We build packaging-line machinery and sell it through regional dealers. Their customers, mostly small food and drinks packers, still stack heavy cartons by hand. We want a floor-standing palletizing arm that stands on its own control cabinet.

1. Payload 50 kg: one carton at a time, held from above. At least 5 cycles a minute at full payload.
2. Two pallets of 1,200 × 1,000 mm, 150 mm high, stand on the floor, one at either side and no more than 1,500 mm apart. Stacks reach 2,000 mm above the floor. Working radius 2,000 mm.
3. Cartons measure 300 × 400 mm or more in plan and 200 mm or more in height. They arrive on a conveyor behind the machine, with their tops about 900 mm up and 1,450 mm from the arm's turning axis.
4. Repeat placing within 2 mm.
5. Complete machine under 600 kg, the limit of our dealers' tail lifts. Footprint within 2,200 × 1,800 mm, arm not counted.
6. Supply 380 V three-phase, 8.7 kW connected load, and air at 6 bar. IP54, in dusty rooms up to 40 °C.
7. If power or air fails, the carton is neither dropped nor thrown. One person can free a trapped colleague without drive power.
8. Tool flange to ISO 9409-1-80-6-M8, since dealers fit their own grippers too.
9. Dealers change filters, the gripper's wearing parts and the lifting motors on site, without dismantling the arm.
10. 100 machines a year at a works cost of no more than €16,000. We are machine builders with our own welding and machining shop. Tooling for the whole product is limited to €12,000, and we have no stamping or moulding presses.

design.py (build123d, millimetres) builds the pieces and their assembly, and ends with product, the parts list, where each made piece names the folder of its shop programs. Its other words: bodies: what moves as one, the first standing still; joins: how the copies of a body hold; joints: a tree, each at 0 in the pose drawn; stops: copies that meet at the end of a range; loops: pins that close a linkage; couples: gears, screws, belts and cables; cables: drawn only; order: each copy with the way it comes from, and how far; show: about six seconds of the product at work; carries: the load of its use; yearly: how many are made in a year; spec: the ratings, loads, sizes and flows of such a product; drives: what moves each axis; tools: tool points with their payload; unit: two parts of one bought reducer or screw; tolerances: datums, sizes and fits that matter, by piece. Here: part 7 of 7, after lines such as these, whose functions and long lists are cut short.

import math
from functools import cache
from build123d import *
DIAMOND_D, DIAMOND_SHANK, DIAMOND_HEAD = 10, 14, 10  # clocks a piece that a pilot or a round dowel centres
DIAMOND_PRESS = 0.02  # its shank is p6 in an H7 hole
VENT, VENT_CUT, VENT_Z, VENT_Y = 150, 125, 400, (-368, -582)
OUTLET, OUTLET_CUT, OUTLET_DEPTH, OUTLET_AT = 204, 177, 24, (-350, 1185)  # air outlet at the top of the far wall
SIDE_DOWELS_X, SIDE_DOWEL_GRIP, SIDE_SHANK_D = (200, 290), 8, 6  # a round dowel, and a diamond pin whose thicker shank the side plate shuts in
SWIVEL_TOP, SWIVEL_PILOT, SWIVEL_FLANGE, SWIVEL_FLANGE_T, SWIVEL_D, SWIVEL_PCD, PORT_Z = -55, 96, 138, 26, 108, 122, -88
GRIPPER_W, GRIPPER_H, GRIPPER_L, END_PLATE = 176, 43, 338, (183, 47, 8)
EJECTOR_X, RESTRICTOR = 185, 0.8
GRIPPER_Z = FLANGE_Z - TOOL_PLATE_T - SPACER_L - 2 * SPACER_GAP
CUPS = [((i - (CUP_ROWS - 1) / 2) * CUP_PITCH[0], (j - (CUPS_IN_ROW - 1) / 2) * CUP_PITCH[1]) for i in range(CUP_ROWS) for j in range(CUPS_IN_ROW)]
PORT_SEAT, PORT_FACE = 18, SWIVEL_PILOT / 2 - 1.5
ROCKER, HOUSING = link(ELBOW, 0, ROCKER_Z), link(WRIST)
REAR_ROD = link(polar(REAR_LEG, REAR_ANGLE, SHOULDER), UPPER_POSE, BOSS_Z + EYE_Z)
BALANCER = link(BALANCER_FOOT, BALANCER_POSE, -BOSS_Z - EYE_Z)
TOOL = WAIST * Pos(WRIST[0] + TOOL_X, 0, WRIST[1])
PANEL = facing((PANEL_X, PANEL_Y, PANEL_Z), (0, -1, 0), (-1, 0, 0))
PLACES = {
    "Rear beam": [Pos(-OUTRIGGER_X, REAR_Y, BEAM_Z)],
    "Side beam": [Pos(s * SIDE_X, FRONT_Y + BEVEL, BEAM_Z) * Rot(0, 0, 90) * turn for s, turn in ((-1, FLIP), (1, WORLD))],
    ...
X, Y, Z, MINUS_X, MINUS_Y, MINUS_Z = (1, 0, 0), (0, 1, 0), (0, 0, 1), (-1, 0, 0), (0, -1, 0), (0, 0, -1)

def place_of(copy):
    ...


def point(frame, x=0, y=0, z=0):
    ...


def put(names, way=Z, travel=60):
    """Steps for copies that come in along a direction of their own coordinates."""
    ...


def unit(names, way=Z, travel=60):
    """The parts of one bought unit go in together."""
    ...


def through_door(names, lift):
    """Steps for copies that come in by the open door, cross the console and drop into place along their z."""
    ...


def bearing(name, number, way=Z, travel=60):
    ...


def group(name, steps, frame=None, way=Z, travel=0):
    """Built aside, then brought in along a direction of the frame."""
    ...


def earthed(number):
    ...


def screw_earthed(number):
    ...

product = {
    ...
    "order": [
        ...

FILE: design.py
        *group("rocker", [*put("Rocker hub"), *bearing("Rocker bearing", 1), *put("Rocker"), *put("Rocker screw"), *put("Link pin-2..3"), *put("Pin nut-1..2")], ROCKER, Z, 60),
        *put("Rocker cap"), *put("Rocker cap screw"), *put("Link pin-1"), *put("Link pin-5"),
        *group("rear rod", [*put("Rear tube"), *put("Rear ferrule", MINUS_Z), *put("Lock nut-1..2", MINUS_Z), *[s for k in (1, 2) for s in unit([f"Rod end-{k}", f"Rod end ball-{k}"], MINUS_X)]], REAR_ROD, Z, 40),
        *group("balancer", [*unit(["Balancer barrel", "Balancer foot", "Balancer head", "Balancer rod"]), *put("Balancer screw", Z, 45), *put("Lock nut-5..6", MINUS_Z),
                            *[s for k in (5, 6) for s in unit([f"Rod end-{k}", f"Rod end ball-{k}"], MINUS_X)]], BALANCER, MINUS_Z, 40),
        *put("Eye washer", Z, 20), *put("Eye screw", Z, 20),
        *group("tool spacer", [*put("Spacer"), *put("Spacer dowel-1..2"), *put("Spacer dowel-3..4", MINUS_Z), *put("Spacer gasket-1"), *put("Spacer washer-1..4"),
                               *put("Tool plate"), *put("Spacer screw"), *put("Tool dowel"), *put("Tool O-ring")], TOOL, MINUS_Z, 30),
        *put("Flange seal", Z, 140), *put("Flange screw", Z, 140),
        *group("gripper", [*put("Gripper body"), *put("End gasket"), *put("End plate"), *put("End screw"), *put("Corner screw"), *put("Port plug"), *put("Cup stem", MINUS_Z), *put("Cup", MINUS_Z),
                           *put("Spacer gasket-2"), *put("Spacer washer-5..8")], TOOL, MINUS_Z, 30), *put("Gripper screw", Z, 130),
        *through_door("Cable entry", 70), *through_door("Entry screw", 50), *through_door("Long rail-1", 30), *through_door("Duct-3", 30), *through_door("Rail screw-11..14", 80),
        *[s for part in ("Mains terminals", "Fuse terminals", "Earth bar", "Signal terminals", "Duct lid-3") for s in through_door(part, 70)],
        *put("Release switch"), *put("Release socket"), *put("Gland"), *put("Gland nut", Z, 20), *put("Isolator knob"), *put("Isolator switch", MINUS_Z, 20), *put("Outlet filter"),
        *unit(["Screen", "Screen glass"]), *put("Screen clamp", MINUS_Z, 45), *put("Screen screw", Z, 20), *put("Push button"), *put("Stop button"), *put("Panel nut-1..7", Z, 50), *put("Panel nut-10..12", Z, 50),
        *group("backplate", [
            *put("Backplate"), *put("Rail nut-1..10", Z, 10), *put("Drive nut", Z, 10), *put("Backplate nut", Z, 10), *put("Standoff", MINUS_Z), *screw_earthed(4),
            *put("Long rail-2"), *put("Short rail"), *put("Riser duct"), *put("Duct-1..2"), *put("Rail screw-1..10", Z, 80), *put("Servo drive"), *put("Wrist drive"),
            *put("Drive screw", Z, 20), *[s for device in ("Breaker", "Mains filter", "Power supply", "Controller", "Contactor", "Safety relay", "Buffer module") for s in put(device)],
            *put("Interface board"), *put("Board screw"), *put("Riser lid"), *put("Duct lid-1..2")], PANEL, Z, 560), *put("Backplate screw"),
        {"group": "door", "steps": [*put("Door"), *put("Hinge nut-1..4", Z, 10), *earthed(1), *put("Tie mount"), *put("Door seal"), *put("Filter fan"),
                                    *unit(["Latch housing", "Latch handle"]), *put("Panel nut-8..9", Z, 30), *put("Latch cam", MINUS_Z), *put("Cam screw")]},
        {"put": ["@door"], "path": [[0, -20, 0], [-100, 0, 0]]},
        *[s for k in (1, 2) for s in unit([f"Fixed leaf-{k}", f"Door leaf-{k}"], MINUS_Y)], *put("Hinge screw"),
        *put("Service gasket"), *put("Service panel"), *put("Service screw", Z, 20), *put("Regulator"), *put("Regulator screw", Z, 20),
        *put("Tank"), *put("Tank bolt", Z, 14), *put("Tank fitting"), *put("Check valve"), *put("Pressure switch"),
    ],
    # The dog's four dowels share the blow, so their holes are reamed through dog and turret while the two are screwed together; they stay a marked pair.
    "tolerances": {
        "together": [["Turret", "Stop dog"]],
        "Diamond pin": {"features": [{"at": [(DIAMOND_D + DIAMOND_PRESS) / 2, 0, DIAMOND_SHANK / 2], "size": [-0.005, 0.004]}]},  # 10 p6
        "Side diamond pin": {"features": [{"at": [(SIDE_SHANK_D + DIAMOND_PRESS) / 2, 0, SIDE_DOWEL_GRIP / 2], "size": [-0.008, 0]}]},  # 6 p6
    },
    "show": [
        {"move": {"J1": 100, "J2": 42, "J3": 32}, "seconds": 1.4},
        {"move": {"J2": 52, "J3": 58}, "seconds": 0.7},
        {"move": {"J2": 42, "J3": 32}, "seconds": 1},
        {"move": {"J1": 190, "J4": 180}, "seconds": 2.6},
        {"move": {"J2": 66, "J3": 62}, "seconds": 1.3},
        {"move": {"J2": 42, "J3": 32}, "seconds": 0.6},
    ],
    # IP54 is designed in for the console, which has all the live terminals, for the sealed motors and joints, and for the column:
    # its service panels close on gaskets, and a bead of sealant shuts its joints with deck, console and lid halves.
    "spec": {"grams": 528000, "volts": 380, "watts": 8700, "ip": 54, "mates": [["Spindle-1", "PCD 80"]],
             # The 0.8 bar are below the room's pressure
             "flows": [{"of": "air", "bar": 0.8, "in": point(TOOL, *CUPS[0], GRIPPER_Z - GRIPPER_H - 20), "out": point(TOOL, -PORT_FACE - 4, 0, PORT_Z), "bore": RESTRICTOR},
                       # Cooling air, from each fan to the outlet
                       *[{"of": "air", "in": point(fan, VENT_CUT / 4), "out": point(place_of("Outlet filter-1"), OUTLET_CUT / 4)} for fan in PLACES["Filter fan"]]]},
}
